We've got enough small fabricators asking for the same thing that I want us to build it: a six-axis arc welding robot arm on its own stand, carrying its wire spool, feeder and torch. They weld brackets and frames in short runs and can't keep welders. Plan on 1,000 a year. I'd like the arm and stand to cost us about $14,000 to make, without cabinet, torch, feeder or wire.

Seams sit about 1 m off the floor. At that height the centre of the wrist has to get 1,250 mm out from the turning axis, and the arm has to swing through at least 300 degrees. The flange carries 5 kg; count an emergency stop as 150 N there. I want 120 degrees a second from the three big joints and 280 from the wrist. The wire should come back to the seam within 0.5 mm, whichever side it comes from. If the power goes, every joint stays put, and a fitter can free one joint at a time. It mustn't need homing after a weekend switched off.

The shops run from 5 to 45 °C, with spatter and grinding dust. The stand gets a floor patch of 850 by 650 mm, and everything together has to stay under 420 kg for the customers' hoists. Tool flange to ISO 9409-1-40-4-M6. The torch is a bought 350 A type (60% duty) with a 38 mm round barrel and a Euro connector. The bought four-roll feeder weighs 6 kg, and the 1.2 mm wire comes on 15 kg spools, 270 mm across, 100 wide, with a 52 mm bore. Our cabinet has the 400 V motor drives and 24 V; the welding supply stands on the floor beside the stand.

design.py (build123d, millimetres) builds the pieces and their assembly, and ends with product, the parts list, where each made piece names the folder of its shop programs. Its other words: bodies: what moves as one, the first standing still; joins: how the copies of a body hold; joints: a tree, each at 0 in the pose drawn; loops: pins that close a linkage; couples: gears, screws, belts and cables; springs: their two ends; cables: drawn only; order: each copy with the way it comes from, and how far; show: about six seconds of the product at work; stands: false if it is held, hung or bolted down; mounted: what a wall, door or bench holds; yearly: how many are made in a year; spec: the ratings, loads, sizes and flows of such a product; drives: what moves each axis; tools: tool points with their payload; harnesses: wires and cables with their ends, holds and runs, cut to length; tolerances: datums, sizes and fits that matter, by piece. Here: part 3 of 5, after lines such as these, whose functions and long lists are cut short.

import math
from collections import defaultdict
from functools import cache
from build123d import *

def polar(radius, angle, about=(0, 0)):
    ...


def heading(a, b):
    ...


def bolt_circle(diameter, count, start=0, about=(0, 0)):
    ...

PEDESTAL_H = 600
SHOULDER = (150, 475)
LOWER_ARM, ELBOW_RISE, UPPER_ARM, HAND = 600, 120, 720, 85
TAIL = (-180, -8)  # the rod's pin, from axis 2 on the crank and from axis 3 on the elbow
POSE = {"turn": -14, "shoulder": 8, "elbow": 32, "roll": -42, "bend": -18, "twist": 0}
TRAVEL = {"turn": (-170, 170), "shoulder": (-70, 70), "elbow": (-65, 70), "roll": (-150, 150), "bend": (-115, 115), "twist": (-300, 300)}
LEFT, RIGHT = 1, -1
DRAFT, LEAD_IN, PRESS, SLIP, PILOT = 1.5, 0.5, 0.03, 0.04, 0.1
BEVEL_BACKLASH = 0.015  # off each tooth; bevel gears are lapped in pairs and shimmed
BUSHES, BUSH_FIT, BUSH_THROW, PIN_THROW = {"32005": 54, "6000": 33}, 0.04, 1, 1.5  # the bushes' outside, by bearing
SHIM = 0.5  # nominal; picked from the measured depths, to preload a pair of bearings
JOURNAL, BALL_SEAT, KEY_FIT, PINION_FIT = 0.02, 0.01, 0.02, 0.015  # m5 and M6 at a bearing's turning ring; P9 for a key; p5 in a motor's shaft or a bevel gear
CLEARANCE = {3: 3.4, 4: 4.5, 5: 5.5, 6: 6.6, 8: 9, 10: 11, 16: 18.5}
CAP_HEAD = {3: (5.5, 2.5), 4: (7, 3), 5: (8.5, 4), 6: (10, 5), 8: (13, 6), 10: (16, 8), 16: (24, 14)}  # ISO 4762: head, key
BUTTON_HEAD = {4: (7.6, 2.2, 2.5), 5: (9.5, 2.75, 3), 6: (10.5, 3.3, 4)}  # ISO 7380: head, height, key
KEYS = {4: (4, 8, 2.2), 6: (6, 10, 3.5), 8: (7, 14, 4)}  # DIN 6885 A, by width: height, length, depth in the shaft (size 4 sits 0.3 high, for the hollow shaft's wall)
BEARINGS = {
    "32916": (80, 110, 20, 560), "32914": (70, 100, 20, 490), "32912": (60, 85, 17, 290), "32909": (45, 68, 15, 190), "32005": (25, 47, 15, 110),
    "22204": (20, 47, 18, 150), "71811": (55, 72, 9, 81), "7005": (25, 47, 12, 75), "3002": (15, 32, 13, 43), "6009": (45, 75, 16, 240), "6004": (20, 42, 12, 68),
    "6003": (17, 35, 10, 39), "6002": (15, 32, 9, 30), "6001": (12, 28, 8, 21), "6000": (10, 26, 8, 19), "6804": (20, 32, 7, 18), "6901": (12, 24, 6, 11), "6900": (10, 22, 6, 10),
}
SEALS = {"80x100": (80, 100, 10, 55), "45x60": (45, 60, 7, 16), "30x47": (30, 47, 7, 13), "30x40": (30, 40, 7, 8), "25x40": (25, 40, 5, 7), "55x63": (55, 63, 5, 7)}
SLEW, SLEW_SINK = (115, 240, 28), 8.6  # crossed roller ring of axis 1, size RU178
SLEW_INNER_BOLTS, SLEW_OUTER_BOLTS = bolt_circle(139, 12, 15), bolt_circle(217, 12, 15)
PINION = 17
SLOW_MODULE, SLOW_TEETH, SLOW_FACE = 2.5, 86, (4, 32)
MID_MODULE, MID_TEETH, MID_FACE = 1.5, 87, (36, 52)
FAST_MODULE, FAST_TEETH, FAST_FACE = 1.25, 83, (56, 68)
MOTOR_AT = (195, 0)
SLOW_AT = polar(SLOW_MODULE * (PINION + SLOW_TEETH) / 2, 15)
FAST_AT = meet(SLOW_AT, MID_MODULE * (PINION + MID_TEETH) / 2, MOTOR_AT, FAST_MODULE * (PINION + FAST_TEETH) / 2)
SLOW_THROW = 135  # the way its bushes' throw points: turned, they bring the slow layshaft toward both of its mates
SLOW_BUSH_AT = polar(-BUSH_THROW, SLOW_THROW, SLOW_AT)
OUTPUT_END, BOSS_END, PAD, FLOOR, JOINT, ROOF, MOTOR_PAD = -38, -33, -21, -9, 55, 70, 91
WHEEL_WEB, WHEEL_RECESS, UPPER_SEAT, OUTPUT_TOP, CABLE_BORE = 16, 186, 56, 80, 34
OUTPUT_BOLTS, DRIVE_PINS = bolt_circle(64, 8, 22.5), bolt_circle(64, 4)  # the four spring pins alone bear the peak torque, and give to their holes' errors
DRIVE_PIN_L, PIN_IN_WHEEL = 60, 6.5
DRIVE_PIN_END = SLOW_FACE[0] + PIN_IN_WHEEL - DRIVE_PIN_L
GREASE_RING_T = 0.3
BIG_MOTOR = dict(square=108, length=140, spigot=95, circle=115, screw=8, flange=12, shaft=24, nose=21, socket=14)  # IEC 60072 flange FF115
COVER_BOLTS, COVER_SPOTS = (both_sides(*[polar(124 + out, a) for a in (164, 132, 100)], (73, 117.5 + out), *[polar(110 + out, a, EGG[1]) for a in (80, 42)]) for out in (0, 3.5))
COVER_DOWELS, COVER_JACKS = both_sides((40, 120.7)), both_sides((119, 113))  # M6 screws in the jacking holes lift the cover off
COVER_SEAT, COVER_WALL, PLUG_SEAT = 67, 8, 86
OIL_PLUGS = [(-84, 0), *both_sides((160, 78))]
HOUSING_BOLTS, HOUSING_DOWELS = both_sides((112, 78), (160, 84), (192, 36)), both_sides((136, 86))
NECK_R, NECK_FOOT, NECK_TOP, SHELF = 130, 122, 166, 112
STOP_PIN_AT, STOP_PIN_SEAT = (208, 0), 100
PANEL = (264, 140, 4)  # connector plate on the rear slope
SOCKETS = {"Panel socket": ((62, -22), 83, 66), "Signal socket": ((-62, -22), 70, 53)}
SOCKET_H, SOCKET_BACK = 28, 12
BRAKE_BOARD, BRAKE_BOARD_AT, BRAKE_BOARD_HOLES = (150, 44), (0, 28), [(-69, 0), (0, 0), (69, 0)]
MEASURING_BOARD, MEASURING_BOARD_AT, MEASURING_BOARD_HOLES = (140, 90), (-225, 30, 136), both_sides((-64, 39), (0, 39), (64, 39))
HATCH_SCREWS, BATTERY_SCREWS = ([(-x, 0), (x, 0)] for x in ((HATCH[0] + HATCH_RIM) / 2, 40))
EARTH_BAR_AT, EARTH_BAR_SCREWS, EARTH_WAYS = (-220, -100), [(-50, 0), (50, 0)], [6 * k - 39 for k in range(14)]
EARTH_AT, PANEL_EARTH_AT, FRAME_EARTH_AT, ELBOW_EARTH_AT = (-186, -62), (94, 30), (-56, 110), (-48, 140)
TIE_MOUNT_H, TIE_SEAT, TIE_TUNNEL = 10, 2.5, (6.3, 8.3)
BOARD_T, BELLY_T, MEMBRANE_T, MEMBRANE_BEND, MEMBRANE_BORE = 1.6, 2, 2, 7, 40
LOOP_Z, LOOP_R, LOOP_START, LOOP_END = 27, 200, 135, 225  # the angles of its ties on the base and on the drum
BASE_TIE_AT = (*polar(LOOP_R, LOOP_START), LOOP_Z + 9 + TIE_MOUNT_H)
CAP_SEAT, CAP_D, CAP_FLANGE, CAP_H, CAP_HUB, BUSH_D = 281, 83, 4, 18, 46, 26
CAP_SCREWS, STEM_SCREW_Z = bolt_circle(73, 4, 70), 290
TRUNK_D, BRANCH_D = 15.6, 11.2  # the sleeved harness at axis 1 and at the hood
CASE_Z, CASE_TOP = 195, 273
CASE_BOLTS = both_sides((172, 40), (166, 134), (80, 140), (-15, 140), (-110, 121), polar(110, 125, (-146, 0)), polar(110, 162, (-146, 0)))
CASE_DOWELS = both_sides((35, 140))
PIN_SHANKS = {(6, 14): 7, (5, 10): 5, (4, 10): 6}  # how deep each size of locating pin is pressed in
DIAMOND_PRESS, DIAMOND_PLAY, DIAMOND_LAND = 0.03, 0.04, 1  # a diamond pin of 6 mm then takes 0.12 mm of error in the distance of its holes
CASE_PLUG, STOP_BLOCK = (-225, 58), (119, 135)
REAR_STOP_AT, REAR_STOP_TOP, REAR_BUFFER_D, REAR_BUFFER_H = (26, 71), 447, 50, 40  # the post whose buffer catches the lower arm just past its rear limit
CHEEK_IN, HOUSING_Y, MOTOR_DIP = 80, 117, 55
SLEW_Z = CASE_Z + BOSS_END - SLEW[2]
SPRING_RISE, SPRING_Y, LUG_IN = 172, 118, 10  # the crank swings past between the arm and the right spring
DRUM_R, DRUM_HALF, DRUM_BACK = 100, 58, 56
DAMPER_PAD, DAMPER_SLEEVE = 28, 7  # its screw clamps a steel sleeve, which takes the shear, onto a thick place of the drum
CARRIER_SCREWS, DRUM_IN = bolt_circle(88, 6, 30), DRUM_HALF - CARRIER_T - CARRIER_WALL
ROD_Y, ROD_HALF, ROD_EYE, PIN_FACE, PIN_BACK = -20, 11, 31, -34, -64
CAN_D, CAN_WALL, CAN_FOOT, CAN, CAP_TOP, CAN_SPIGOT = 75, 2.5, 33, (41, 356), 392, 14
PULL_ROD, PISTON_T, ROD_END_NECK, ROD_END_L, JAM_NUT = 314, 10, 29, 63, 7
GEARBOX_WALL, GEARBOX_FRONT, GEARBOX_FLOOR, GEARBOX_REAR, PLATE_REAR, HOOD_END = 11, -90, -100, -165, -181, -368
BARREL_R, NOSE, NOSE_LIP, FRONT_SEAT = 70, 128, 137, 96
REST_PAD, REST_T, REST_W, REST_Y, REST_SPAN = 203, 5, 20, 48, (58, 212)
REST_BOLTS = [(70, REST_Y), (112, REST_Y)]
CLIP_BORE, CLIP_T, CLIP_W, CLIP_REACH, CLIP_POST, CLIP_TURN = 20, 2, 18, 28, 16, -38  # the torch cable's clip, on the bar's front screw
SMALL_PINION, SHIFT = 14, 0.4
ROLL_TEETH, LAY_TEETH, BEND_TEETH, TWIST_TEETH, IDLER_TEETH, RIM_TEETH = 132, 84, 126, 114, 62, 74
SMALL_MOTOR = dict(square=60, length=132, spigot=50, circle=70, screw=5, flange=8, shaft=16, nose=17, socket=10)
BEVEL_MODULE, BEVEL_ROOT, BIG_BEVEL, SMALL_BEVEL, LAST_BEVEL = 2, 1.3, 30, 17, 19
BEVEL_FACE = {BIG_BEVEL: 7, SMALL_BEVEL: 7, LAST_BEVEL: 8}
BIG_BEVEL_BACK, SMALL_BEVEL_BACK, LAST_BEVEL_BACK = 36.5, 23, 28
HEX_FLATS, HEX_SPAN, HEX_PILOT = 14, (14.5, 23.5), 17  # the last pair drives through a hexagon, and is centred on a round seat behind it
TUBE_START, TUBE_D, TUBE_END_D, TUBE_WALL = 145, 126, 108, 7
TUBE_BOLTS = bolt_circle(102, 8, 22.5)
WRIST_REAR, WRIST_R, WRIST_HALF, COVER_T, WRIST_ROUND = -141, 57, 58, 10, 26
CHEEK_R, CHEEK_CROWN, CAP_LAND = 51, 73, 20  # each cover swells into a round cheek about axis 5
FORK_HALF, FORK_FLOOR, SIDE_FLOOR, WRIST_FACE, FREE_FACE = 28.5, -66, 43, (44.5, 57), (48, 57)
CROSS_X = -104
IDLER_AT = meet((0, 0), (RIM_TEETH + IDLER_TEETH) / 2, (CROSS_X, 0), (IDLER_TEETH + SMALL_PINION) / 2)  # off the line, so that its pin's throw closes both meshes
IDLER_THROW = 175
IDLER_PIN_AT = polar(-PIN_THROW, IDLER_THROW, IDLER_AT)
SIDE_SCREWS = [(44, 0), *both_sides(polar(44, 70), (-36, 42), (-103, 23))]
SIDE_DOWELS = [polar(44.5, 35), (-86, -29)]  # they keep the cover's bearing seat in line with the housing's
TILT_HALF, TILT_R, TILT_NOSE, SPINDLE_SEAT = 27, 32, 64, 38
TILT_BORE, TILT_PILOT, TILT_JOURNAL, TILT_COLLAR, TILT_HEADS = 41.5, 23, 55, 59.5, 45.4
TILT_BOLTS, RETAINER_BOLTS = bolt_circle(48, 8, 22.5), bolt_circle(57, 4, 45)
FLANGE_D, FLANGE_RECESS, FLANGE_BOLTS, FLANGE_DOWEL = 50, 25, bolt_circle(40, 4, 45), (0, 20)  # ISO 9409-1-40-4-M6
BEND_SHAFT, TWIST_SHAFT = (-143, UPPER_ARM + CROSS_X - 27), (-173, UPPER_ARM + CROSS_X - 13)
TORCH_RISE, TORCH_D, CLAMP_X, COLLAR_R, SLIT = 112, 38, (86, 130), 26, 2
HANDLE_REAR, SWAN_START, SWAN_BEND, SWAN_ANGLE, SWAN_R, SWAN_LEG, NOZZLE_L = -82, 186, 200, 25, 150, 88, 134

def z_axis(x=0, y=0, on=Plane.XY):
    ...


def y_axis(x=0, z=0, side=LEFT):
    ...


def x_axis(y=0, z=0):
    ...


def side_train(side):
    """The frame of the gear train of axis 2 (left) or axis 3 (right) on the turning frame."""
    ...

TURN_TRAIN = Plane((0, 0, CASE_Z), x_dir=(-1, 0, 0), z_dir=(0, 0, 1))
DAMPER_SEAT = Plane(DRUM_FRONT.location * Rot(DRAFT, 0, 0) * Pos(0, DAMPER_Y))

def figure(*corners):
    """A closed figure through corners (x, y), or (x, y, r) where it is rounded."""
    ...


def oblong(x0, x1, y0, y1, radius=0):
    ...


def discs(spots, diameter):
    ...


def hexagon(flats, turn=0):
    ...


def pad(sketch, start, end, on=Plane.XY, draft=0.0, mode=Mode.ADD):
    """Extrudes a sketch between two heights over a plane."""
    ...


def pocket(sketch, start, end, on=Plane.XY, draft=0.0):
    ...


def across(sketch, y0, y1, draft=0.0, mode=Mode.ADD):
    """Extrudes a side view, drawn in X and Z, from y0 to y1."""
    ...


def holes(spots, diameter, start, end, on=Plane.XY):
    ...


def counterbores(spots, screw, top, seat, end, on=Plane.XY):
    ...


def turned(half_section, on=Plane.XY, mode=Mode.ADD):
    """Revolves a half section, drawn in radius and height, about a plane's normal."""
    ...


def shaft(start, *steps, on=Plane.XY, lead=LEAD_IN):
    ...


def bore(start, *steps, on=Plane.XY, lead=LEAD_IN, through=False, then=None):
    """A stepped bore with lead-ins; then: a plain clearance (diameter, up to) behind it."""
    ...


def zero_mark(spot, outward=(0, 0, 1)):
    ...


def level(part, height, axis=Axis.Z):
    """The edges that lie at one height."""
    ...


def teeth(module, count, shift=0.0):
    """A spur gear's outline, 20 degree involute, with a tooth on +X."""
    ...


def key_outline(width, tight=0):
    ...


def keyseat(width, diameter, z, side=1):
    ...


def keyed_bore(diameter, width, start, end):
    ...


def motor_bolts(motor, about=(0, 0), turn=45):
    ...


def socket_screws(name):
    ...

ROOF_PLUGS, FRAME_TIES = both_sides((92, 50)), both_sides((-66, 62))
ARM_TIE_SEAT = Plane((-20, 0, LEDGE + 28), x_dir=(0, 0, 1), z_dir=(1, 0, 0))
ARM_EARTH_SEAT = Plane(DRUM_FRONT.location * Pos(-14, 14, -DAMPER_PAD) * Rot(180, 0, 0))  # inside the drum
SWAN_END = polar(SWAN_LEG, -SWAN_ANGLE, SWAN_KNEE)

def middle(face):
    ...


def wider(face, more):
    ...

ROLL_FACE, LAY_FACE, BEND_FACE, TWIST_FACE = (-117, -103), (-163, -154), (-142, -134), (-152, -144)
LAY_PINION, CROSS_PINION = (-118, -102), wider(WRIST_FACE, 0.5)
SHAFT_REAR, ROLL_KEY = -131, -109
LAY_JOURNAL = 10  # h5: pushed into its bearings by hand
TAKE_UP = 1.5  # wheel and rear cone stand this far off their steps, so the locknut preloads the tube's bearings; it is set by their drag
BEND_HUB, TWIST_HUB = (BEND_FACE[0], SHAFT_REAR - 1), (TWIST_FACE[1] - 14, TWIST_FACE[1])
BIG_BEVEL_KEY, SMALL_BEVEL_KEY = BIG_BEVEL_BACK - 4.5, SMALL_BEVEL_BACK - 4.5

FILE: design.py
def make_tube_shaft():
    with BuildPart() as tube:
        shaft(SHAFT_REAR, (55, ROLL_FACE[0] - 3), (52, ROLL_FACE[0] + TAKE_UP), (56 + PRESS, GEARBOX_FLOOR + TAKE_UP), (60, GEARBOX_FLOOR + 17 + TAKE_UP), (62, FRONT_SEAT),
              (70 + JOURNAL, FRONT_SEAT + 20), (80, NOSE_LIP + 1), (TUBE_D, TUBE_START), (70 - PILOT, TUBE_START + 5))
        bore(TUBE_START + 5, (44, GEARBOX_FLOOR), (27, SHAFT_REAR + 7), lead=0)
        bore(SHAFT_REAR, (32, SHAFT_REAR + 7))
        holes(TUBE_BOLTS, CLEARANCE[8], NOSE_LIP + 1, TUBE_START)
        keyseat(6, 56, ROLL_KEY)
    return tube.part


def make_roll_wheel():
    with BuildPart() as wheel:
        pad(teeth(1, ROLL_TEETH, -SHIFT), *ROLL_FACE)
        shaft(ROLL_FACE[0], (68, GEARBOX_FLOOR))
        keyed_bore(56, 6, ROLL_FACE[0], GEARBOX_FLOOR)
    return wheel.part


def make_roll_layshaft():
    with BuildPart() as layshaft:
        shaft(GEARBOX_REAR - 8, (LAY_JOURNAL, GEARBOX_REAR), (12 + PRESS, LAY_FACE[1]), (16, LAY_FACE[1] + 6), (12.2, GEARBOX_FLOOR), (LAY_JOURNAL, GEARBOX_FLOOR + 8))
        pad(teeth(1, SMALL_PINION, SHIFT), *LAY_PINION)
        keyseat(4, 12, middle(LAY_FACE))
    return layshaft.part


def make_lay_wheel():
    with BuildPart() as wheel:
        pad(teeth(1, LAY_TEETH, -SHIFT), *LAY_FACE)
        keyed_bore(12, 4, *LAY_FACE)
    return wheel.part


def drive_wheel(count, face, hub, diameter):
    with BuildPart() as wheel:
        pad(teeth(1, count, -SHIFT), *face)
        shaft(hub[0], (diameter + 12, hub[1]))
        keyed_bore(diameter - PRESS, 4, *hub)
        holes(bolt_circle(72, 6, 30), 24, *face)
    return wheel.part


def make_bend_wheel():
    return drive_wheel(BEND_TEETH, BEND_FACE, BEND_HUB, 20)


def make_twist_wheel():
    return drive_wheel(TWIST_TEETH, TWIST_FACE, TWIST_HUB, 12)


def small_motor_pinion(face):
    with BuildPart() as pinion:
        pad(teeth(1, SMALL_PINION, SHIFT), *wider(face, 0.5))
        shaft(PLATE_REAR - 1, (SMALL_MOTOR["socket"] + PINION_FIT, PLATE_REAR + SMALL_MOTOR["nose"]), (12, face[0] + 1))
    return pinion.part


def make_roll_pinion():
    return small_motor_pinion(LAY_FACE)


def make_bend_pinion():
    return small_motor_pinion(BEND_FACE)


def make_twist_pinion():
    return small_motor_pinion(TWIST_FACE)


APEX = UPPER_ARM + CROSS_X
BEND_KEYS, TWIST_KEYS = (BEND_FACE[0] + 5, APEX - BIG_BEVEL_KEY), (TWIST_FACE[1] - 7, APEX - SMALL_BEVEL_KEY)
# Both long shafts are located at the wrist, beside their bevel gears; their rear ends are free, as the aluminium round them grows more with heat.
NOSE_BUSH_L, NOSE_FLANGE = 12, (20, 1)  # the bush in the bend shaft's nose takes the twist bevel's thrust on its flange
TWIST_FLOAT = 1  # the twist shaft's rear bearing stands this far off its seat's floor


def make_bend_shaft():
    with BuildPart() as hollow:
        turned(oblong(6.5, 10, *BEND_SHAFT))
        holes([(0, 0)], 14, BEND_SHAFT[1], BEND_SHAFT[1] - 12)
        for z in BEND_KEYS:
            keyseat(4, 20, z)
    return hollow.part


def make_twist_shaft():
    with BuildPart() as central:
        pad(discs([(0, 0)], 12), *TWIST_SHAFT)
        for z in TWIST_KEYS:
            keyseat(4, 12, z)
    return central.part


def on_cone(distance, height):
    """Radius and depth of a point of a mitre gear, from its distance along the pitch cone and its height over it."""
    return (distance + height) / math.sqrt(2), (distance - height) / math.sqrt(2)


def cone_distance(count):
    return BEVEL_MODULE * count / math.sqrt(2)


def bevel_flank(count, side):
    """A flank of the tooth gap on +X is a circular arc run along the pitch line: the plane on that cylinder's axis, and its radius."""
    mean, pressure = cone_distance(count) - BEVEL_FACE[count] / 2, math.radians(20)
    radius = mean * math.sin(pressure)
    half_gap = 90 / count + math.degrees(BEVEL_BACKLASH / (BEVEL_MODULE * count))
    r, z = on_cone(mean, -radius * math.sin(pressure))
    return Plane(Rot(0, 0, side * half_gap) * Plane((r, side * radius * math.cos(pressure), z), x_dir=(1, 0, -1), z_dir=(1, 0, 1)).location), radius


def bevel_gear(count, back, diameter, hub):
    """A straight mitre gear with its apex at the origin and its hub toward +Z."""
    cone = cone_distance(count)
    inner = 1 - BEVEL_FACE[count] / cone
    tip, root, heel = (on_cone(cone, share * BEVEL_MODULE) for share in (1, -BEVEL_ROOT, -2.2))
    toe, toe_root = ((r * inner, z * inner) for r, z in (tip, on_cone(cone, -1.5 * BEVEL_MODULE)))
    with BuildPart() as gap:
        across(figure((0, 0), (2 * root[0], 0), (2 * root[0], 2 * root[1])), -5, 5)
        pad(figure((0, 0), polar(2 * cone, -165 / count), polar(2 * cone, 165 / count)), 0, back, mode=Mode.INTERSECT)
        for side in (1, -1):
            on, radius = bevel_flank(count, side)
            holes([(0, 0)], 2 * radius, -2 * cone, 2 * cone, Plane(on.location * Rot(0, 0, 180)))
        pad(oblong(-10, 10, -10, 10), cone - BEVEL_FACE[count] - 1, cone + 1, Plane((0, 0, 0), x_dir=(1, 0, -1), z_dir=(1, 0, 1)), mode=Mode.INTERSECT)
    with BuildPart() as gear:
        turned(figure((0, toe_root[1]), toe_root, toe, tip, heel, (hub / 2, heel[1]), (hub / 2, back), (0, back)))
        add([gap.part.rotate(Axis.Z, (k + 0.5) * 360 / count) for k in range(count)], mode=Mode.SUBTRACT)
        if count == LAST_BEVEL:
            bore(back, (diameter - PINION_FIT, HEX_SPAN[1] - 0.5))
            pocket(hexagon(HEX_FLATS, 30), toe_root[1], back)
        else:
            keyed_bore(diameter - PINION_FIT, 4, toe_root[1], back)
    return gear.part


def make_bend_bevel():
    return bevel_gear(BIG_BEVEL, BIG_BEVEL_BACK, 20, 36)


def make_cross_bevel():
    return bevel_gear(BIG_BEVEL, BIG_BEVEL_BACK, 12, 21.5)


def make_small_bevel():
    return bevel_gear(SMALL_BEVEL, SMALL_BEVEL_BACK, 12, 25)


def make_spindle_bevel():
    return bevel_gear(LAST_BEVEL, LAST_BEVEL_BACK, HEX_PILOT, 27)


def cross_shaft(start, key_z):
    with BuildPart() as cross:
        shaft(start, (12, CROSS_PINION[0] + 1), (10, WRIST_HALF + 6))
        pad(teeth(1, SMALL_PINION, SHIFT), *CROSS_PINION)
        keyseat(4, 12, key_z)
    return cross.part


def make_bend_cross_shaft():
    return cross_shaft(BIG_BEVEL_BACK - 10.5, BIG_BEVEL_KEY)


def make_twist_cross_shaft():
    return cross_shaft(SMALL_BEVEL_BACK - 10, SMALL_BEVEL_KEY)


IDLER_LIP = WRIST_FACE[0] + BEARINGS["3002"][2]


def make_idler():
    with BuildPart() as idler:
        pad(teeth(1, IDLER_TEETH, -SHIFT), *WRIST_FACE)
        shaft(WRIST_FACE[0], (37, IDLER_LIP + 1.5))
        bore(WRIST_FACE[0], (32 - BALL_SEAT, IDLER_LIP), (28, IDLER_LIP + 1.5))
    return idler.part


IDLER_PIN_TOP = WRIST_HALF + 5.5


def idler_pin_blank():
    with BuildPart() as blank:
        shaft(SIDE_FLOOR - 5.5, (10 + PRESS, SIDE_FLOOR), (19.2, IDLER_LIP), (10 - SLIP, IDLER_PIN_TOP))
    return blank.part


def make_idler_pin():
    with BuildPart() as pin:
        add(idler_pin_blank())
        pocket(discs([(0, 0)], 20) - discs([(0, 0)], 10), WRIST_FACE[0], IDLER_LIP)
        shaft(WRIST_FACE[0] - 1, (15, IDLER_LIP), on=z_axis(PIN_THROW))
        holes([(2.5, 0)], 2, IDLER_PIN_TOP, IDLER_PIN_TOP - 3)  # clocks it on the press tool
    return pin.part


def make_tilt_wheel():
    with BuildPart() as wheel:
        shaft(TILT_PILOT, (TILT_BORE - SLIP, TILT_HALF), (TILT_JOURNAL, SIDE_FLOOR), (TILT_COLLAR, WRIST_FACE[0] + 1))
        pad(teeth(1, RIM_TEETH, SHIFT), *WRIST_FACE)
        bore(TILT_PILOT, (28, TILT_PILOT + 8), (24, WRIST_FACE[1]), through=True)
        counterbores(TILT_BOLTS, 4, WRIST_FACE[1], TILT_HEADS, TILT_HALF)
    return wheel.part


def make_free_wheel():
    """Its shaft crosses the wrist, so that its bevel gear lies between two bearings."""
    with BuildPart() as wheel:
        shaft(-TILT_PILOT - 8, (12, -TILT_PILOT + SHIM), (HEX_FLATS - 0.5, HEX_SPAN[1]), (HEX_PILOT, SIDE_FLOOR), (22, FREE_FACE[0] + 1), lead=0.3)
        pad(hexagon(HEX_FLATS), *HEX_SPAN)
        pad(teeth(1, RIM_TEETH, SHIFT), *FREE_FACE)
        holes(TILT_BOLTS, 9.5, *FREE_FACE)  # the trunnion's screws go in through these
    return wheel.part


def make_trunnion():
    with BuildPart() as trunnion:
        shaft(TILT_PILOT, (TILT_BORE - SLIP, TILT_HALF), (TILT_JOURNAL, SIDE_FLOOR + SHIM), (TILT_COLLAR, TILT_HEADS))
        bore(TILT_PILOT, (35, SIDE_FLOOR), (30, TILT_HEADS), through=True)
        holes(TILT_BOLTS, CLEARANCE[4], TILT_HALF, TILT_HEADS)
    return trunnion.part


SPINDLE_THREAD = (LAST_BEVEL_BACK + 1, SPINDLE_SEAT - 1)  # M25 x 1.5, for the locknut that clamps both inner rings


def make_tool_flange():
    with BuildPart() as flange:
        shaft(HEX_SPAN[1], (HEX_PILOT, SPINDLE_THREAD[0] + 1), lead=0.3)
        shaft(SPINDLE_THREAD[0], (25, SPINDLE_THREAD[1]), (22.7, SPINDLE_THREAD[1] + 2.5), (25 + BALL_SEAT, SPINDLE_SEAT + 24), (30, HAND - 10), (FLANGE_D, HAND))
        pad(hexagon(HEX_FLATS, 30), *HEX_SPAN)
        bore(HAND, (FLANGE_RECESS, HAND - 5))
        holes([*FLANGE_BOLTS, FLANGE_DOWEL], 6, HAND, HAND - 10)
        zero_mark((0, -FLANGE_D / 2, HAND - 5), (0, -1, 0))
    return flange.part


def make_seal_retainer():
    with BuildPart() as retainer:
        shaft(SPINDLE_SEAT + 24, (47 - SLIP, TILT_NOSE), (2 * TILT_R, TILT_NOSE + 4), (48, HAND - 11))
        bore(HAND - 11, (40, HAND - 18), (36, SPINDLE_SEAT + 24), through=True)
        holes(RETAINER_BOLTS, CLEARANCE[3], TILT_NOSE, TILT_NOSE + 4)
        zero_mark((0, -24, TILT_NOSE + 7), (0, -1, 0))
        pad(oblong(-TILT_HALF, TILT_HALF, -40, 40), 0, HAND, mode=Mode.INTERSECT)
    return retainer.part


# ---------------------------------------------------------------- boards

def bare_board(size, spots):
    with BuildPart() as board:
        pad(oblong(-size[0] / 2, size[0] / 2, -size[1] / 2, size[1] / 2), 0, BOARD_T)
        holes(spots, 3.2, 0, BOARD_T)
    return board.part


def make_measuring_board():
    return bare_board(MEASURING_BOARD, MEASURING_BOARD_HOLES)


def make_brake_board():
    return bare_board(BRAKE_BOARD, BRAKE_BOARD_HOLES)


# ---------------------------------------------------------------- bought parts

def make_cap_screw(d, length):
    head, key = CAP_HEAD[d]
    with BuildPart() as screw:
        turned(figure((0, -length), (0.4 * d, -length), (d / 2, 0.1 * d - length), (d / 2, 0), (head / 2, 0), (head / 2, 0.9 * d), (head / 2 - 0.1 * d, d), (0, d)))
        pocket(hexagon(key), d, 0.45 * d)
    return screw.part


def make_button_screw(d, length):
    head, height, key = BUTTON_HEAD[d]
    with BuildPart() as screw:
        turned(figure((0, -length), (0.4 * d, -length), (d / 2, 0.1 * d - length), (d / 2, 0), (head / 2, 0), (head / 2, 0.2 * height), (0.62 * key, height), (0, height)))
        pocket(hexagon(key), height, 0.4 * height)
    return screw.part


def make_ring(inside, outside, width):
    with BuildPart() as ring:
        turned(oblong(inside / 2, outside / 2, 0, width))
    return ring.part


def make_shim(shaft_d, bore_d, width):
    return make_ring(shaft_d + 0.1, bore_d - 0.1, width)


def make_nose_bush():
    flange_d, flange_t = NOSE_FLANGE
    with BuildPart() as bush:
        shaft(flange_t - NOSE_BUSH_L, (14, 0), (flange_d, flange_t), lead=0)
        holes([(0, 0)], 12.05, flange_t - NOSE_BUSH_L, flange_t)
    return bush.part


def make_dowel(d, length):
    with BuildPart() as dowel:
        shaft(0, (d, length))
    return dowel.part


def make_diamond_pin(d, length):
    """Its shank is pressed in; its head bears on two narrow lands only, on its Y"""
    shank = PIN_SHANKS[d, length]
    crest = (DIAMOND_LAND / 2, math.sqrt((d - DIAMOND_PLAY) ** 2 - DIAMOND_LAND ** 2) / 2 + 0.01)
    with BuildPart() as pin:
        shaft(-shank, (d + DIAMOND_PRESS, 0), lead=0)
        chamfer(level(pin.part, -shank), LEAD_IN)
        shaft(-1, (d - DIAMOND_PLAY, length - shank))
        for turn in (0, 180):
            pocket(Rot(0, 0, turn) * figure(crest, (0.4 * d, 0), (crest[0], -crest[1]), (d, -d), (d, d)), 0, length - shank)
    return pin.part


def make_key(width):
    with BuildPart() as key:
        pad(key_outline(width), 0, KEYS[width][0], Plane.YZ)
    return key.part


def make_nut(d, flats, height):
    with BuildPart() as nut:
        pad(hexagon(flats), 0, height)
        holes([(0, 0)], d, 0, height)
    return nut.part


def make_locknut(d, outside, width):
    with BuildPart() as nut:
        shaft(0, (outside, width), lead=1)
        holes([(0, 0)], d, 0, width)
        with PolarLocations(outside / 2, 4):
            Box(4, 5, 2 * width, mode=Mode.SUBTRACT)
    return nut.part


def edge_broken(r, width, inward):
    """A ring's seat, with a chamfer at each end."""
    return [(r + 0.4 * inward, 0), (r, 0.4), (r, width - 0.4), (r + 0.4 * inward, width)]


def raceway(number, play):
    """The line between a bearing's two rings, with the groove that keeps them together."""
    d, outside, width, _ = BEARINGS[number]
    r, groove = (d + 0.32 * (outside - d)) / 2 + play, 0.06 * (outside - d)
    return [(r, 0.3), (r, 0.3 * width), (r - groove, 0.5 * width), (r, 0.7 * width), (r, width - 0.3)]


def make_inner_ring(number):
    d, _, width, _ = BEARINGS[number]
    race = raceway(number, 0)
    with BuildPart() as ring:
        turned(figure(*edge_broken(d / 2, width, 1)[::-1], (race[0][0], 0), *race[1:-1], (race[0][0], width)))
    return ring.part


def make_outer_ring(number):
    d, outside, width, _ = BEARINGS[number]
    shoulder = (outside - 0.32 * (outside - d)) / 2
    with BuildPart() as ring:
        turned(figure((shoulder, 0.3), (shoulder, 0), *edge_broken(outside / 2, width, -1), (shoulder, width), (shoulder, width - 0.3), *raceway(number, 0.03)[::-1]))
    return ring.part


def make_slew_inner():
    with BuildPart() as ring:
        turned(oblong(SLEW[0] / 2, 88.7, 0, SLEW[2]))
        turned(oblong(84, 90, 0, 1.5), mode=Mode.SUBTRACT)
        counterbores(SLEW_INNER_BOLTS, 8, 0, SLEW_SINK, SLEW[2])
    return ring.part


def make_slew_outer():
    with BuildPart() as ring:
        turned(oblong(88.75, SLEW[1] / 2, 0, SLEW[2]))
        holes(SLEW_OUTER_BOLTS, 8, 0, SLEW[2])
    return ring.part


def make_seal(size):
    d, outside, width, _ = SEALS[size]
    r, rim = d / 2, outside / 2
    with BuildPart() as seal:
        turned(figure((r + 0.5, 0), *edge_broken(rim, width, -1), (rim - 1.2, width), (rim - 1.2, 1.5), (r + 1.6, 1.5), (r + 1.6, width - 0.5), (r, width - 0.5), (r, width - 1.5)))
    return seal.part


def make_o_ring(inside, cord):
    with BuildPart() as ring:
        Torus((inside + cord) / 2, cord / 2)
    return ring.part


def make_oil_plug():
    with BuildPart() as plug:
        shaft(-7, (10, 0), (14, 3))
        pocket(hexagon(5), 3, -2)
    return plug.part


def make_sealing_cap():
    with BuildPart() as cap:
        shaft(0, (32, 7))
        holes([(0, 0)], 28, 0, 5)
    return cap.part


def make_cable_bush():
    """The harness is potted where this grips it."""
    with BuildPart() as bush:
        shaft(-4.5, (BUSH_D + 1.4, 0), (BUSH_D + 8, 3))
        holes([(0, 0)], TRUNK_D, 3, -4.5)
    return bush.part


def make_spring_pin():
    with BuildPart() as pin:
        shaft(0, (8, DRIVE_PIN_L), lead=0.8)
        holes([(0, 0)], 5, 0, DRIVE_PIN_L)
        pocket(oblong(0, 4, -0.4, 0.4), 0, DRIVE_PIN_L)
    return pin.part


LOCK_SCREW_L = 25


def make_lock_screw():
    with BuildPart() as screw:
        shaft(-LOCK_SCREW_L, (5.5, 4 - LOCK_SCREW_L), (8, 0))
        pocket(hexagon(4), 0, -5)
    return screw.part


def make_grease_ring():
    """Clamped under the cone; its rim runs on the cup's face."""
    t = GREASE_RING_T
    with BuildPart() as ring:
        turned(figure((12.55, 0), (12.55, -t), (16.4, -t), (17.4, -1.5), (23, -1.5), (23, -0.03), (23 - t, -0.03), (23 - t, t - 1.5), (17.5, t - 1.5), (16.5, 0)))
    return ring.part


def make_grease_nipple():
    with BuildPart() as nipple:
        shaft(-5, (6, 1), (4.5, 6), (6.5, 10))
        pad(hexagon(7), 0, 3)
        holes([(0, 0)], 2, -5, 8)
    return nipple.part


def make_button_boot():
    with BuildPart() as boot:
        shaft(0, (7, PANEL[2]), (10, PANEL[2] + 2.3))
        holes([(0, 0)], 4.5, 0, PANEL[2] + 1.4)
    return boot.part


def make_buffer(stud, diameter, height):
    with BuildPart() as buffer:
        shaft(-2 * stud, (stud, 0), (diameter, height), lead=1)
    return buffer.part


BIG_SOCKETS = [(0, BIG_MOTOR["square"] / 2 + 14, BIG_MOTOR["length"] - back) for back in (20, 64)]  # M23: power, resolver
SMALL_SOCKETS = [(x, 0, SMALL_MOTOR["length"] + 3) for x in (-9, 9)]  # Mini-Fit for power, Micro-Fit for the resolver


def motor_case(motor):
    """A servo motor's case, with its flange on z = 0 and flutes over its four screws."""
    square, length, half = motor["square"], motor["length"], motor["square"] / 2
    with BuildPart() as case:
        pad(oblong(-half, half, -half, half, 0.16 * square), 0, motor["flange"])
        pad(oblong(2 - half, half - 2, 2 - half, half - 2, 0.3 * square), motor["flange"], 0.72 * length)
        pad(oblong(-half, half, -half, half, 0.32 * square), 0.72 * length, length)  # brake, resolver and terminal cap
        fillet(level(case.part, length), 0.06 * square)
        holes(motor_bolts(motor), 1.6 * CAP_HEAD[motor["screw"]][0], motor["flange"], length)
        holes(motor_bolts(motor), CLEARANCE[motor["screw"]], 0, motor["flange"])
        pad(discs([(0, 0)], motor["spigot"] - SLIP), 0, -3)
        if motor is BIG_MOTOR:
            for turn in (0, 90):
                for y in (-16, 0, 16):
                    pad(Rot(0, 0, turn) * oblong(-half, half, y - 3, y + 3, 1.5), 21, 0.7 * length - 2)  # cooling ribs
            pocket(oblong(-square, square, -square, square) - oblong(1 - half, half - 1, 1 - half, half - 1, 0.31 * square), 0.93 * length - 1, 0.93 * length)  # the end cap's seam
            for _, top, z in BIG_SOCKETS:
                shaft(half - 3, (30, half + 3), (23, top), on=y_axis(0, z))
        else:
            for x, _, top in SMALL_SOCKETS:
                pad(oblong(x - 6, x + 6, -9, 9), length, top)
        bore(-3, (motor["shaft"] + 0.1, 20), (half + 1, 0.7 * length), lead=0)
    return case.part


def motor_rotor(motor):
    with BuildPart() as rotor:
        shaft(-motor["nose"], (motor["shaft"], 20.1), (motor["square"] / 2, 0.7 * motor["length"] - 0.1))
        holes([(0, 0)], motor["socket"], -motor["nose"], 2 * motor["socket"] - motor["nose"])
    return rotor.part


def bulkhead_socket(name):
    half = SOCKETS[name][1] / 2
    with BuildPart() as socket:
        pad(oblong(-half - 5, half + 5, -21.5, 21.5, 4), 0, 4)
        pad(oblong(5 - half, half - 5, -21.5, 21.5, 5), 4, SOCKET_H)
        pocket(oblong(8.5 - half, half - 8.5, -18, 18, 3), 12, SOCKET_H)
        pad(oblong(11.5 - half, half - 11.5, -16, 16, 2), -SOCKET_BACK, 22)
        holes(socket_screws(name), CLEARANCE[4], 0, 4)
    return socket.part


def make_battery():
    with BuildPart() as battery:
        pad(oblong(-47, 47, -10, 10, 5), 0, 2)
        pad(oblong(-33, 33, -18, 18, 4), 0, 36)
        holes(BATTERY_SCREWS, CLEARANCE[4], 0, 2)
    return battery.part


EARTH_BAR_H = 10


def make_earth_bar():
    with BuildPart() as bar:
        pad(oblong(-56, 56, -5, 5), 0, 2)
        pad(oblong(-42, 42, -5, 5), 0, EARTH_BAR_H)
        pad(discs([(x, 0) for x in EARTH_WAYS], 5), EARTH_BAR_H, EARTH_BAR_H + 3)
        holes(EARTH_BAR_SCREWS, CLEARANCE[4], 0, 2)
    return bar.part


def make_tie_mount():
    with BuildPart() as mount:
        pad(oblong(-8, 8, -11, 11, 2), 0, TIE_MOUNT_H)
        counterbores([(0, 0)], 6, TIE_MOUNT_H, TIE_SEAT, 0)
        pocket(oblong(-3, 3, -11, 11), *TIE_TUNNEL)  # the tie passes over the screw's low head
    return mount.part


# ---------------------------------------------------------------- the links' frames, as posed

BASE = Pos(0, 0, PEDESTAL_H)
FRAME = BASE * Rot(0, 0, POSE["turn"])
DRUM = FRAME * Rot(0, 0, LOOP_END)
AXIS_2 = FRAME * Pos(SHOULDER[0], 0, SHOULDER[1])
ARM = AXIS_2 * Rot(0, POSE["shoulder"], 0)
CRANK = ARM * Rot(0, POSE["elbow"], 0)
ROD = CRANK * Pos(TAIL[0], ROD_Y, TAIL[1]) * Rot(0, -POSE["elbow"], 0)
ARM_HEAD = ARM * Pos(0, 0, LOWER_ARM)
ELBOW = ARM_HEAD * Rot(0, POSE["elbow"], 0)
TUBE = ELBOW * Pos(0, 0, ELBOW_RISE) * Rot(POSE["roll"], 0, 0)
WRIST = TUBE * Pos(UPPER_ARM, 0, 0)
TILT = WRIST * Rot(0, POSE["bend"], 0)
SPINDLE = TILT * Rot(POSE["twist"], 0, 0)
TOOL = SPINDLE * Pos(HAND, 0, 0)
NOZZLE = TOOL * Pos(SWAN_END[0], 0, TORCH_RISE + SWAN_END[1]) * Rot(0, 90 + SWAN_ANGLE, 0)
HOSE_CLIP = ELBOW * Pos(*REST_BOLTS[1], REST_PAD + REST_T + CLIP_POST) * Rot(0, 0, CLIP_TURN)
SPRING_REACH = polar(LOWER_ARM, 90 - POSE["shoulder"], (0, -SPRING_RISE))
SPRING_LENGTH = math.hypot(*SPRING_REACH)
PISTON_Z = SPRING_LENGTH - ROD_END_NECK - PULL_ROD
COIL_LENGTH = CAN[1] - CAN_SPIGOT - PISTON_Z

def spring_frame(side):
    return AXIS_2 * Pos(0, side * SPRING_Y, SPRING_RISE) * Rot(0, 90 - heading((0, 0), SPRING_REACH), 0)


def at(frame, plane):
    return frame * plane.location


def point(frame, x=0, y=0, z=0):
    return list((frame * Pos(x, y, z)).position)


def way(frame, x=0, y=0, z=0):
    return list(((frame * Pos(x, y, z)).position - frame.position).normalized())


# ---------------------------------------------------------------- copies, joins and the order of assembly

PLACES, BODIES, JOINS, JOINTS, COUPLES, ORDER = defaultdict(list), defaultdict(list, base=[]), [], [], [], []
FLIP = Rot(180, 0, 0)
MAIN = []  # the steps that build the robot itself


def copy(piece, body, place, *pressed_to):
    """Places one copy on a body and gives its name."""
    PLACES[piece].append(place)
    name = f"{piece}-{len(PLACES[piece])}"
    BODIES[body].append(name)
    JOINS.extend([name, other, "press"] for other in pressed_to)  # pinions, bevel gears, idlers and their pins get retaining compound too
    return name


def put(steps, names, frame, side=1, travel=60):
    """A step of the order, along a frame's Z."""
    steps.append({"put": [names] if isinstance(names, str) else list(names), "from": way(frame, z=side), "travel": travel})
    return names


def lead(steps, names, frame, *moves):
    """A step of the order in several straight moves, given in a frame from the place outward."""
    steps.append({"put": [names] if isinstance(names, str) else list(names), "path": [[math.hypot(*move) * v for v in way(frame, *move)] for move in moves]})
    return names


def sooner(steps, before):
    """Moves the last step ahead of the copy that would cover its seat."""
    steps.insert(next(k for k, step in enumerate(steps) if before in step["put"]), steps.pop())


def start(*names):
    return [{"put": list(names)}]


def group(name, steps):
    ORDER.append({"group": name, "steps": steps})
    return "@" + name


def screws(steps, d, length, body, frame, spots, z, side=1, kind="Screw", clear=30):
    names = [copy(f"{kind} M{d}x{length}", body, frame * Pos(x, y, z) * (FLIP if side < 0 else Pos())) for x, y in spots]
    return put(steps, names, frame, side, length + clear)


def dowels(steps, piece, body, frame, spots, z, side, pressed_to):
    return put(steps, [copy(piece, body, frame * Pos(x, y, z), pressed_to) for x, y in spots], frame, side, 20)


def locating_pins(steps, frame, spots, face, pressed_to, size=(6, 14), side=1):
    """A round pin and a diamond pin in a joint face: the second only clocks the mate, so their distance needn't match."""
    (first, second), (d, length), outward = spots, size, FLIP if side < 0 else Pos()
    places = {"Dowel": Pos(*first, face) * outward * Pos(0, 0, -PIN_SHANKS[size]), "Diamond pin": Pos(*second, face) * Rot(0, 0, heading(first, second)) * outward}
    put(steps, [copy(f"{kind} {d}x{length}", body_of(pressed_to), frame * place, pressed_to) for kind, place in places.items()], frame, side, 20)


def body_of(name):
    return next(body for body, names in BODIES.items() if name in names)


def bearing(number, place, on_shaft, in_housing):
    return [copy(f"Bearing {number} inner", body_of(on_shaft), place, on_shaft), copy(f"Bearing {number} outer", body_of(in_housing), place, in_housing)]


def key(steps, width, diameter, frame, z, in_shaft, along=0):
    name = copy(f"Key {width}", body_of(in_shaft), frame * Pos(diameter / 2 - KEYS[width][2], 0, z), in_shaft)
    lead(steps, name, frame, (4.5, 0, 0), (0, 0, along) if along else (10, 0, 0))


def hinge(name, on, moves, frame, **more):
    """A hinge about a frame's Z."""
    if name in TRAVEL:
        more["range"] = [end - POSE[name] for end in TRAVEL[name]]
    JOINTS.append({"name": name, "type": "hinge", "on": on, "moves": moves, "at": point(frame), "axis": way(frame, z=1), **more})


def couple(follows, drive, ratio, follower, driver):
    COUPLES.append({"follows": follows, "drive": drive, "ratio": ratio, "between": [follower, driver]})


def meshed(spot, count, turn, mate_spot, mate_count):
    """How a gear stands turned so that it meshes with one that stands turned by turn."""
    line = heading(spot, mate_spot)
    return (line + 180 + 180 / mate_count + (line - turn) * count / mate_count) % (360 / mate_count)


def spun(frame, spot, turn):
    return frame * Pos(*spot) * Rot(0, 0, turn)


MOTORS, EARTH_POINTS, LUG_T = {}, {}, 0.8


def earth_screw(steps, name, body, place, d=5, length=10):
    """A screw of its own for one ring terminal, whose wire leaves along the place's X."""
    EARTH_POINTS[name] = screws(steps, d, length, body, place, [(0, 0)], LUG_T)[0], d, place


def servo(axis, size, body, place, pinion, pinion_place):
    """A motor and its pinion, as a group. The motor's maker presses the pinion in before the rotor gets its bearings"""
    rotor_body = f"{axis} motor"
    MOTORS[axis] = [copy(f"{size} motor", body, place), copy(f"{size} motor rotor", rotor_body, place)]
    steps = start(*MOTORS[axis])
    name = put(steps, copy(pinion, rotor_body, pinion_place, MOTORS[axis][1]), place, -1, 40)
    hinge(rotor_body, body, rotor_body, pinion_place * Pos(0, 0, (pinion_place.inverse() * place).position.Z))
    return group(rotor_body, steps), name


def output_shaft(steps, train, body, housing):
    """Seal, bearing and hollow shaft of a main axis; the bearing is pressed onto the shaft on the bench."""
    output = copy("Output shaft", body, train)
    put(steps, copy("Seal 80x100", "frame", train * Pos(0, 0, -31), housing), train, 1, 100)
    aside = start(output)
    put(aside, bearing("32916", train * Pos(0, 0, -20), output, housing), train, -1, 45)
    put(steps, group(f"{body} output shaft", aside), train, 1, 120)
    return output


def output_wheel(steps, train, output):
    """With the link on the shaft's end and their holes in line, the pins are driven through into it; the wheel goes onto their other ends."""
    body = body_of(output)
    put(steps, [copy("Spring pin", body, spun(train, spot, heading((0, 0), spot) + 90) * Pos(0, 0, DRIVE_PIN_END), output) for spot in DRIVE_PINS], train, 1, 140)
    wheel = put(steps, copy("Output wheel", body, train), train, 1, 100)
    put(steps, [copy("Bonded seal M8", body, train * Pos(*spot, WHEEL_WEB)) for spot in OUTPUT_BOLTS], train, 1, 80)
    screws(steps, 8, 70, body, train, OUTPUT_BOLTS, WHEEL_WEB + 1)
    return wheel


def fast_stages(steps, axis, joint, sense, train, output, wheel, housing, lid, motor_turn, wheel_turn):
    """Both layshafts of a main axis with their bearings; gives the groups of the lid and of the motor."""
    slow_turn = meshed((0, 0), SLOW_TEETH, wheel_turn, SLOW_AT, PINION)
    fast_turn = meshed(SLOW_AT, MID_TEETH, slow_turn, FAST_AT, PINION)
    throw, slow_top, large_wheel = spun(train, SLOW_BUSH_AT, SLOW_THROW), train * Pos(*SLOW_AT, ROOF), wheel
    bushes = copy("Slow bush", "frame", throw, housing), copy("Slow bush", "frame", throw * Pos(0, 0, ROOF) * FLIP, lid)
    put(steps, bushes[0], train, 1, 80)
    sooner(steps, large_wheel)
    lid_steps = start(lid)
    put(lid_steps, copy("Seal 45x60", "frame", train * Pos(0, 0, OUTPUT_TOP + 1) * FLIP, lid), train, -1, 90)
    put(lid_steps, bushes[1], train, -1, 90)
    stages = (("slow", "Slow layshaft", "Middle wheel", spun(train, SLOW_AT, slow_turn), "32005", bushes, 8, 30, MID_FACE, -sense * SLOW_TEETH),
              ("fast", "Fast layshaft", "Input wheel", spun(train, FAST_AT, fast_turn), "6002", (housing, lid), 6, 18, FAST_FACE, -MID_TEETH))
    upper, upright = [], axis == "turn"
    for stage, shaft_piece, wheel_piece, place, number, seats, key_width, diameter, face, mate_teeth in stages:
        body = f"{axis} {stage} layshaft"
        layshaft = copy(shaft_piece, body, place)
        hinge(body, "frame", body, place)
        couple(body, joint, mate_teeth / PINION, layshaft, wheel)
        aside = start(layshaft)
        key(aside, key_width, diameter, place, middle(face), layshaft)
        wheel, joint = put(aside, copy(wheel_piece, body, place, layshaft), place), body
        lower = bearing(number, place * Pos(0, 0, -BEARINGS[number][2]), layshaft, seats[0])
        if stage == "slow":  # its bearing is pressed on at the bench, and it is lowered in mesh with the output wheel
            put(aside, lower, train, -1, 30)
            lead(aside, large_wheel, train, (*polar(30, heading(SLOW_AT, (0, 0))), 0))
            step, large_wheel = next(step for step in steps if large_wheel in step["put"]), group(body, aside)
            step["put"] = [large_wheel]
        else:
            put(steps, lower, train, 1, 80)
            sooner(steps, large_wheel)
            put(steps, group(body, aside), train, 1, 110)
        upper += bearing(number, place * Pos(0, 0, ROOF), layshaft, seats[1])
    put(steps, [copy("Shim 45x52x0.5", body_of(output), train * Pos(0, 0, UPPER_SEAT - SHIM)),
                copy("Shim 25x31x0.2" if upright else "Shim 25x31x0.5", f"{axis} slow layshaft", slow_top * Pos(0, 0, -SHIM))], train, 1, 40)  # on the journals, where the cones shut them in
    if upright:
        put(steps, copy("Grease ring", f"{axis} slow layshaft", slow_top), train, 1, 40)
    put(steps, upper + bearing("32909", train * Pos(0, 0, UPPER_SEAT), output, lid), train, 1, 40)
    pinion_place = spun(train, MOTOR_AT, meshed(FAST_AT, FAST_TEETH, fast_turn, MOTOR_AT, PINION))
    motor, pinion = servo(axis, "Large", "frame", spun(train, MOTOR_AT, motor_turn) * Pos(0, 0, MOTOR_PAD), "Motor pinion", pinion_place)
    couple(f"{axis} motor", joint, -FAST_TEETH / PINION, pinion, wheel)
    return group(f"{axis} lid", lid_steps), motor


def mount_motor(steps, train, motor):
    put(steps, copy("O-ring 90x2.5", "frame", train * Pos(*MOTOR_AT, MOTOR_PAD - 4)), train, 1, 20)
    put(steps, motor, train, 1, 60)
    screws(steps, 8, 25, "frame", train, motor_bolts(BIG_MOTOR, MOTOR_AT, 0), MOTOR_PAD + BIG_MOTOR["flange"])


def build_turning_frame():
    train = at(FRAME, TURN_TRAIN)
    floor, frame = copy("Case floor", "frame", FRAME), copy("Frame", "frame", FRAME)
    steps = start(floor)
    put(steps, [copy("Slewing ring inner", "frame", FRAME * Pos(0, 0, SLEW_Z)), copy("Slewing ring outer", "base", BASE * Pos(0, 0, SLEW_Z))], FRAME, -1)
    screws(steps, 8, 35, "frame", FRAME, SLEW_INNER_BOLTS, SLEW_Z + SLEW_SINK, -1)
    fixed = at(BASE, TURN_TRAIN)
    output = output_shaft(steps, fixed, "base", floor)
    put(steps, copy("Membrane", "base", BASE * Pos(0, 0, SLEW_Z - MEMBRANE_T / 2)), BASE, -1)
    put(steps, copy("Clamp ring", "base", fixed * Pos(0, 0, OUTPUT_END - MEMBRANE_T - 17)), BASE, -1)
    wheel = output_wheel(steps, fixed, output)
    lid, motor = fast_stages(steps, "turn", "turn", -1, train, output, wheel, floor, frame, 135, -POSE["turn"])
    locating_pins(steps, FRAME, CASE_DOWELS, CASE_Z, floor)
    put(steps, lid, FRAME, 1, 120)
    put(steps, copy("Shoulder buffer", "frame", FRAME * Pos(*REAR_STOP_AT, REAR_STOP_TOP)), FRAME, 1, 25)
    screws(steps, 6, 20, "frame", FRAME, CASE_BOLTS, CASE_Z + FLOOR + 1, -1)
    put(steps, copy("Grease nipple", "frame", train * Pos(*SLOW_BUSH_AT, MOTOR_PAD)), train, 1, 15)
    mount_motor(steps, train, motor)
    put(steps, copy("Guide cap", "frame", DRUM), FRAME, 1, 25)
    screws(steps, 5, 12, "frame", DRUM, CAP_SCREWS, CAP_SEAT + CAP_FLANGE, kind="Button screw")
    put(steps, copy("Oil plug", "frame", FRAME * Pos(*CASE_PLUG, CASE_Z + FLOOR + 1) * FLIP), FRAME, -1, 20)
    put(steps, [copy("Oil plug", "frame", FRAME * Pos(*spot, CASE_TOP)) for spot in ROOF_PLUGS], FRAME, 1, 20)
    MAIN.extend(start(copy("Base", "base", BASE)))
    put(MAIN, copy("Stop pin", "base", BASE * Pos(*STOP_PIN_AT, STOP_PIN_SEAT), "Base-1"), BASE)
    put(MAIN, group("turning frame", steps), BASE, 1, 80)
    screws(MAIN, 8, 35, "base", BASE, SLEW_OUTER_BOLTS, SHELF, -1)
    put(MAIN, copy("Cable guide", "frame", DRUM), FRAME, -1, 300)
    for side in (1, -1):
        screws(MAIN, 4, 10, "frame", at(DRUM, Plane.XZ), [(0, STEM_SCREW_Z)], side * CAP_HUB / 2, side, "Button screw", 4)
    earth_screw(MAIN, "frame", "frame", FRAME * Pos(*FRAME_EARTH_AT, CASE_TOP) * Rot(0, 0, 180))
    tie_mount("base", BASE * Pos(BASE_TIE_AT) * Rot(0, 0, LOOP_START - 90) * FLIP)
    for spot, turn in zip(FRAME_TIES, (180, 270)):
        tie_mount("frame", FRAME * Pos(*spot, CASE_TOP) * Rot(0, 0, turn))


def tie_mount(body, place, steps=MAIN):
    put(steps, copy("Tie mount", body, place), place, 1, 15)
    screws(steps, 6, 10, body, place, [(0, 0)], TIE_SEAT, kind="Button screw")


def build_gearbox(axis, joint, side, piece, body, angle, link=None):
    """Housing, gears, cover and motor of axis 2 or 3; angle is how far the driven link stands turned, and link is its group, if that is still to come."""
    train, turn = at(FRAME, side_train(side)), side * (angle + MOTOR_DIP - 180)
    housing, cover = copy(piece, "frame", train), copy("Gear cover", "frame", train)
    steps = start(housing)
    output = output_shaft(steps, train * Rot(0, 0, turn), body, housing)
    locating_pins(MAIN, train, HOUSING_DOWELS, PAD, "Frame-1")
    put(MAIN, group(f"{axis} gear housing", steps), train, 1, 100)
    put(MAIN, [copy("Bonded seal", "frame", train * Pos(*spot, -1)) for spot in HOUSING_BOLTS], train)
    screws(MAIN, 10, 35, "frame", train, HOUSING_BOLTS, 0.5)
    if link:
        lead(MAIN, link, ARM, (0, -4 * side, 0), (0, 0, 300))
    wheel = output_wheel(MAIN, train * Rot(0, 0, turn), output)
    lid, motor = fast_stages(MAIN, axis, joint, side, train, output, wheel, housing, cover, -90 + side * 45, turn)
    locating_pins(MAIN, train, COVER_DOWELS, JOINT, housing)
    put(MAIN, lid, train, 1, 60)
    screws(MAIN, 6, 25, "frame", train, COVER_BOLTS, COVER_SEAT)
    put(MAIN, [copy("Oil plug", "frame", train * Pos(*spot, PLUG_SEAT)) for spot in OIL_PLUGS], train, 1, 25)
    mount_motor(MAIN, train, motor)


def rod_pin(steps, link, frame):
    """Pressed in up to its collar, and kept there by a screwed washer behind."""
    on, body = at(frame, y_axis(*TAIL)), body_of(link)
    put(steps, copy("Rod pin", body, on, link), on)
    put(steps, copy("Wide washer", body, on * Pos(0, 0, PIN_BACK - 2)), on, -1, 20)
    screws(steps, 8, 16, body, on, [(0, 0)], PIN_BACK - 2, -1)


def carrier_screws(steps, spots):
    inside = at(ARM, y_axis(side=RIGHT)) * Pos(0, 0, DRUM_IN - 1.6)
    lead(steps, [copy("Washer M6", "lower arm", inside * Pos(*spot)) for spot in spots], ARM, (0, 40, 0), (-170, 0, 0), (0, 0, 200))
    screws(steps, 6, 25, "lower arm", inside, spots, 0, -1)


def build_shoulder():
    arm, crank = copy("Lower arm", "lower arm", ARM), copy("Crank", "crank", CRANK)
    hub = at(ARM, y_axis())
    carrier = copy("Bearing carrier", "lower arm", hub * Pos(0, 0, -DRUM_HALF) * FLIP)
    aside = start(carrier)
    put(aside, bearing("6009", hub * Pos(0, 0, -DRUM_HALF), crank, carrier), hub, -1)
    put(aside, crank, hub, -1)
    rod_pin(aside, crank, CRANK)
    steps = start(arm)
    put(steps, group("crank", aside), hub, -1, 90)
    carrier_screws(steps, CARRIER_SCREWS[::2])  # only finger-tight, so that the carrier still floats
    damper_seat = at(ARM, DAMPER_SEAT)
    put(steps, copy("Damper", "lower arm", damper_seat), damper_seat)
    put(steps, copy(f"Sleeve 8x16x{DAMPER_SLEEVE}", "lower arm", damper_seat), damper_seat)
    put(steps, copy("Wide washer", "lower arm", damper_seat * Pos(0, 0, DAMPER_SLEEVE)), damper_seat)
    screws(steps, 8, 35, "lower arm", damper_seat, [(0, 0)], DAMPER_SLEEVE + 2)
    earth_screw(steps, "arm", "lower arm", at(ARM, ARM_EARTH_SEAT) * Rot(0, 0, 180))
    tie_mount("lower arm", at(ARM, ARM_TIE_SEAT), steps)
    build_gearbox("shoulder", "shoulder", LEFT, "Left housing", "lower arm", POSE["shoulder"], group("lower arm", steps))
    build_gearbox("elbow", "crank", RIGHT, "Right housing", "crank", POSE["shoulder"] + POSE["elbow"])
    carrier_screws(MAIN, CARRIER_SCREWS[1::2])  # both shafts now run in their own bearings: all six are tightened, through the drum's open back


def build_wrist():
    """Gives the wrist's group and the two bevel gears that the long shafts drive."""
    housing, tilt = copy("Wrist housing", "tube", WRIST), copy("Tilt housing", "tilt", TILT)
    steps, spindle = start(housing), at(SPINDLE, x_axis())
    left, right = at(WRIST, y_axis(side=LEFT)), at(WRIST, y_axis(side=RIGHT))
    tilt_left, tilt_right = at(TILT, y_axis(side=LEFT)), at(TILT, y_axis(side=RIGHT))
    free_turn = 1.5 * 360 / LAST_BEVEL - 30  # a tooth gap of its bevel gear faces the spindle
    free_place = tilt_right * Rot(0, 0, free_turn)
    tilt_wheel, trunnion = copy("Tilt wheel", "tilt", tilt_left), copy("Trunnion", "tilt", tilt_right)
    free_wheel = copy("Free wheel", "free wheel", free_place)
    for on, journal in ((left, tilt_wheel), (right, trunnion)):
        put(steps, copy("Seal 55x63", "tube", on * Pos(0, 0, FORK_HALF), housing), on)
        put(steps, bearing("71811", on * Pos(0, 0, SIDE_FLOOR - 9), journal, housing), on)
    put(steps, tilt, spindle, 1, 110)
    aside = start(tilt_wheel)
    put(aside, bearing("6001", tilt_left * Pos(0, 0, TILT_PILOT), free_wheel, tilt_wheel), left, -1)
    put(steps, group("tilt wheel", aside), left)
    screws(steps, 4, 25, "tilt", tilt_left, TILT_BOLTS, TILT_HEADS)
    aside = start(trunnion)
    put(aside, bearing("6003", tilt_right * Pos(0, 0, SIDE_FLOOR - 10), free_wheel, trunnion), right, -1)
    put(aside, free_wheel, right, 1, 90)
    put(aside, copy("Sleeve 17x22x5", "free wheel", free_place * Pos(0, 0, LAST_BEVEL_BACK)), right, -1, 80)
    free_bevel = put(aside, copy("Spindle bevel", "free wheel", free_place * Rot(0, 0, 30), free_wheel), right, -1, 80)
    put(aside, copy("Shim 12x16x0.5", "free wheel", free_place * Pos(0, 0, -TILT_PILOT)), right, -1)
    put(aside, copy("Shim 55x60x0.5", "tilt", tilt_right * Pos(0, 0, SIDE_FLOOR)), right, -1, 90)  # it sets the preload of the bend's bearings
    put(steps, group("trunnion", aside), right, 1, 100)
    screws(steps, 4, 25, "tilt", tilt_right, TILT_BOLTS, TILT_HEADS, kind="Button screw")

    nose = at(TILT, x_axis())
    flange, retainer = copy("Tool flange", "flange", spindle), copy("Seal retainer", "tilt", nose)
    aside = start(retainer)
    put(aside, copy("Seal 30x40", "tilt", nose * Pos(0, 0, HAND - 11) * FLIP, retainer), nose)
    put(aside, flange, nose, 1, 80)
    for z in (SPINDLE_SEAT + 12, SPINDLE_SEAT):
        put(aside, bearing("7005", nose * Pos(0, 0, z), flange, tilt), nose, -1)  # a matched pair, back to back
    put(aside, copy("Locknut KM5", "flange", spindle * Pos(0, 0, SPINDLE_SEAT - 7)), nose, -1)
    put(aside, copy("Shim 17x24x1", "flange", spindle * Pos(0, 0, LAST_BEVEL_BACK)), nose, -1)
    flange_bevel = put(aside, copy("Spindle bevel", "flange", spindle * Rot(0, 0, 180), flange), nose, -1)
    put(steps, copy("Shim 42x47x0.5", "tilt", nose * Pos(0, 0, SPINDLE_SEAT - SHIM)), nose)  # picked so that the retainer nips both outer rings
    put(steps, group("spindle", aside), nose, 1, 80)
    screws(steps, 3, 10, "tilt", nose, RETAINER_BOLTS, TILT_NOSE + 4)
    hinge("free wheel", "tilt", "free wheel", free_place * Pos(0, 0, SIDE_FLOOR - 5))
    couple("free wheel", "twist", -1, free_bevel, flange_bevel)

    bevels = {}
    trains = (("bend", left, tilt_wheel, "bend", POSE["bend"], "Cross bevel", "Bend cross shaft", BIG_BEVEL_KEY, BIG_BEVEL),
              ("twist", right, free_wheel, "free wheel", free_turn - POSE["bend"], "Small bevel", "Twist cross shaft", SMALL_BEVEL_KEY, SMALL_BEVEL))
    for axis, on, wheel, joint, turn, bevel_piece, shaft_piece, key_z, count in trains:
        idler_turn = meshed((0, 0), RIM_TEETH, turn, IDLER_AT, IDLER_TEETH)
        cross_turn = meshed(IDLER_AT, IDLER_TEETH, idler_turn, (CROSS_X, 0), SMALL_PINION)
        idler_place, cross_place = spun(on, IDLER_AT, idler_turn), spun(on, (CROSS_X, 0), cross_turn)
        idler_body, cross_body = f"{axis} idler", f"{axis} cross shaft"
        cover, cross = copy("Wrist cover", "tube", on), copy(shaft_piece, cross_body, cross_place)
        bevel = copy(bevel_piece, cross_body, cross_place, cross)
        lead(steps, bevel, on, (0, 0, -4), (-80, 0, 0))  # an anvil holds it through the chamber's open end while its shaft is pressed in
        aside = start(cross)
        put(aside, copy("Shim 12x16x1", cross_body, cross_place * Pos(0, 0, SIDE_FLOOR)), on, -1)
        put(aside, bearing("6901", cross_place * Pos(0, 0, SIDE_FLOOR - 6), cross, housing), on, -1)
        spacer, z = ("Shim 12x16x0.5", BIG_BEVEL_BACK) if axis == "bend" else ("Sleeve 12x16x14", SMALL_BEVEL_BACK)
        put(aside, copy(spacer, cross_body, cross_place * Pos(0, 0, z)), on, -1)
        key(aside, 4, 12, cross_place, key_z, cross)
        put(steps, group(cross_body, aside), on)
        pin, idler = put(steps, copy("Idler pin", "tube", spun(on, IDLER_PIN_AT, IDLER_THROW), housing), on), copy("Idler", idler_body, idler_place)
        aside = start(idler)
        put(aside, bearing("3002", idler_place * Pos(0, 0, WRIST_FACE[0]), pin, idler), on, -1)
        put(steps, group(idler_body, aside), on)
        put(steps, copy("Shim 10x13x0.5", cross_body, cross_place * Pos(0, 0, CROSS_PINION[1])), on)  # with its fellow it sets the bevel gears' mesh, and it takes their thrust
        put(steps, bearing("6900", cross_place * Pos(0, 0, WRIST_HALF), cross, cover), on)
        locating_pins(steps, on, SIDE_DOWELS[::-1], WRIST_HALF, housing, (4, 10))
        put(steps, cover, on)
        screws(steps, 4, 10, "tube", on, SIDE_SCREWS, WRIST_HALF + 3)
        put(steps, copy("Sealing cap", "tube", on * Pos(0, 0, CHEEK_CROWN - 6.5), cover), on)
        hinge(idler_body, "tube", idler_body, idler_place * Pos(0, 0, middle(WRIST_FACE)))
        hinge(cross_body, "tube", cross_body, cross_place * Pos(0, 0, middle(WRIST_FACE)))
        couple(idler_body, joint, -RIM_TEETH / IDLER_TEETH, idler, wheel)  # the twist's idler turns with the bend as well
        couple(cross_body, idler_body, -IDLER_TEETH / SMALL_PINION, cross, idler)
        bevels[axis] = bevel, cross_turn
    return group("wrist", steps), bevels
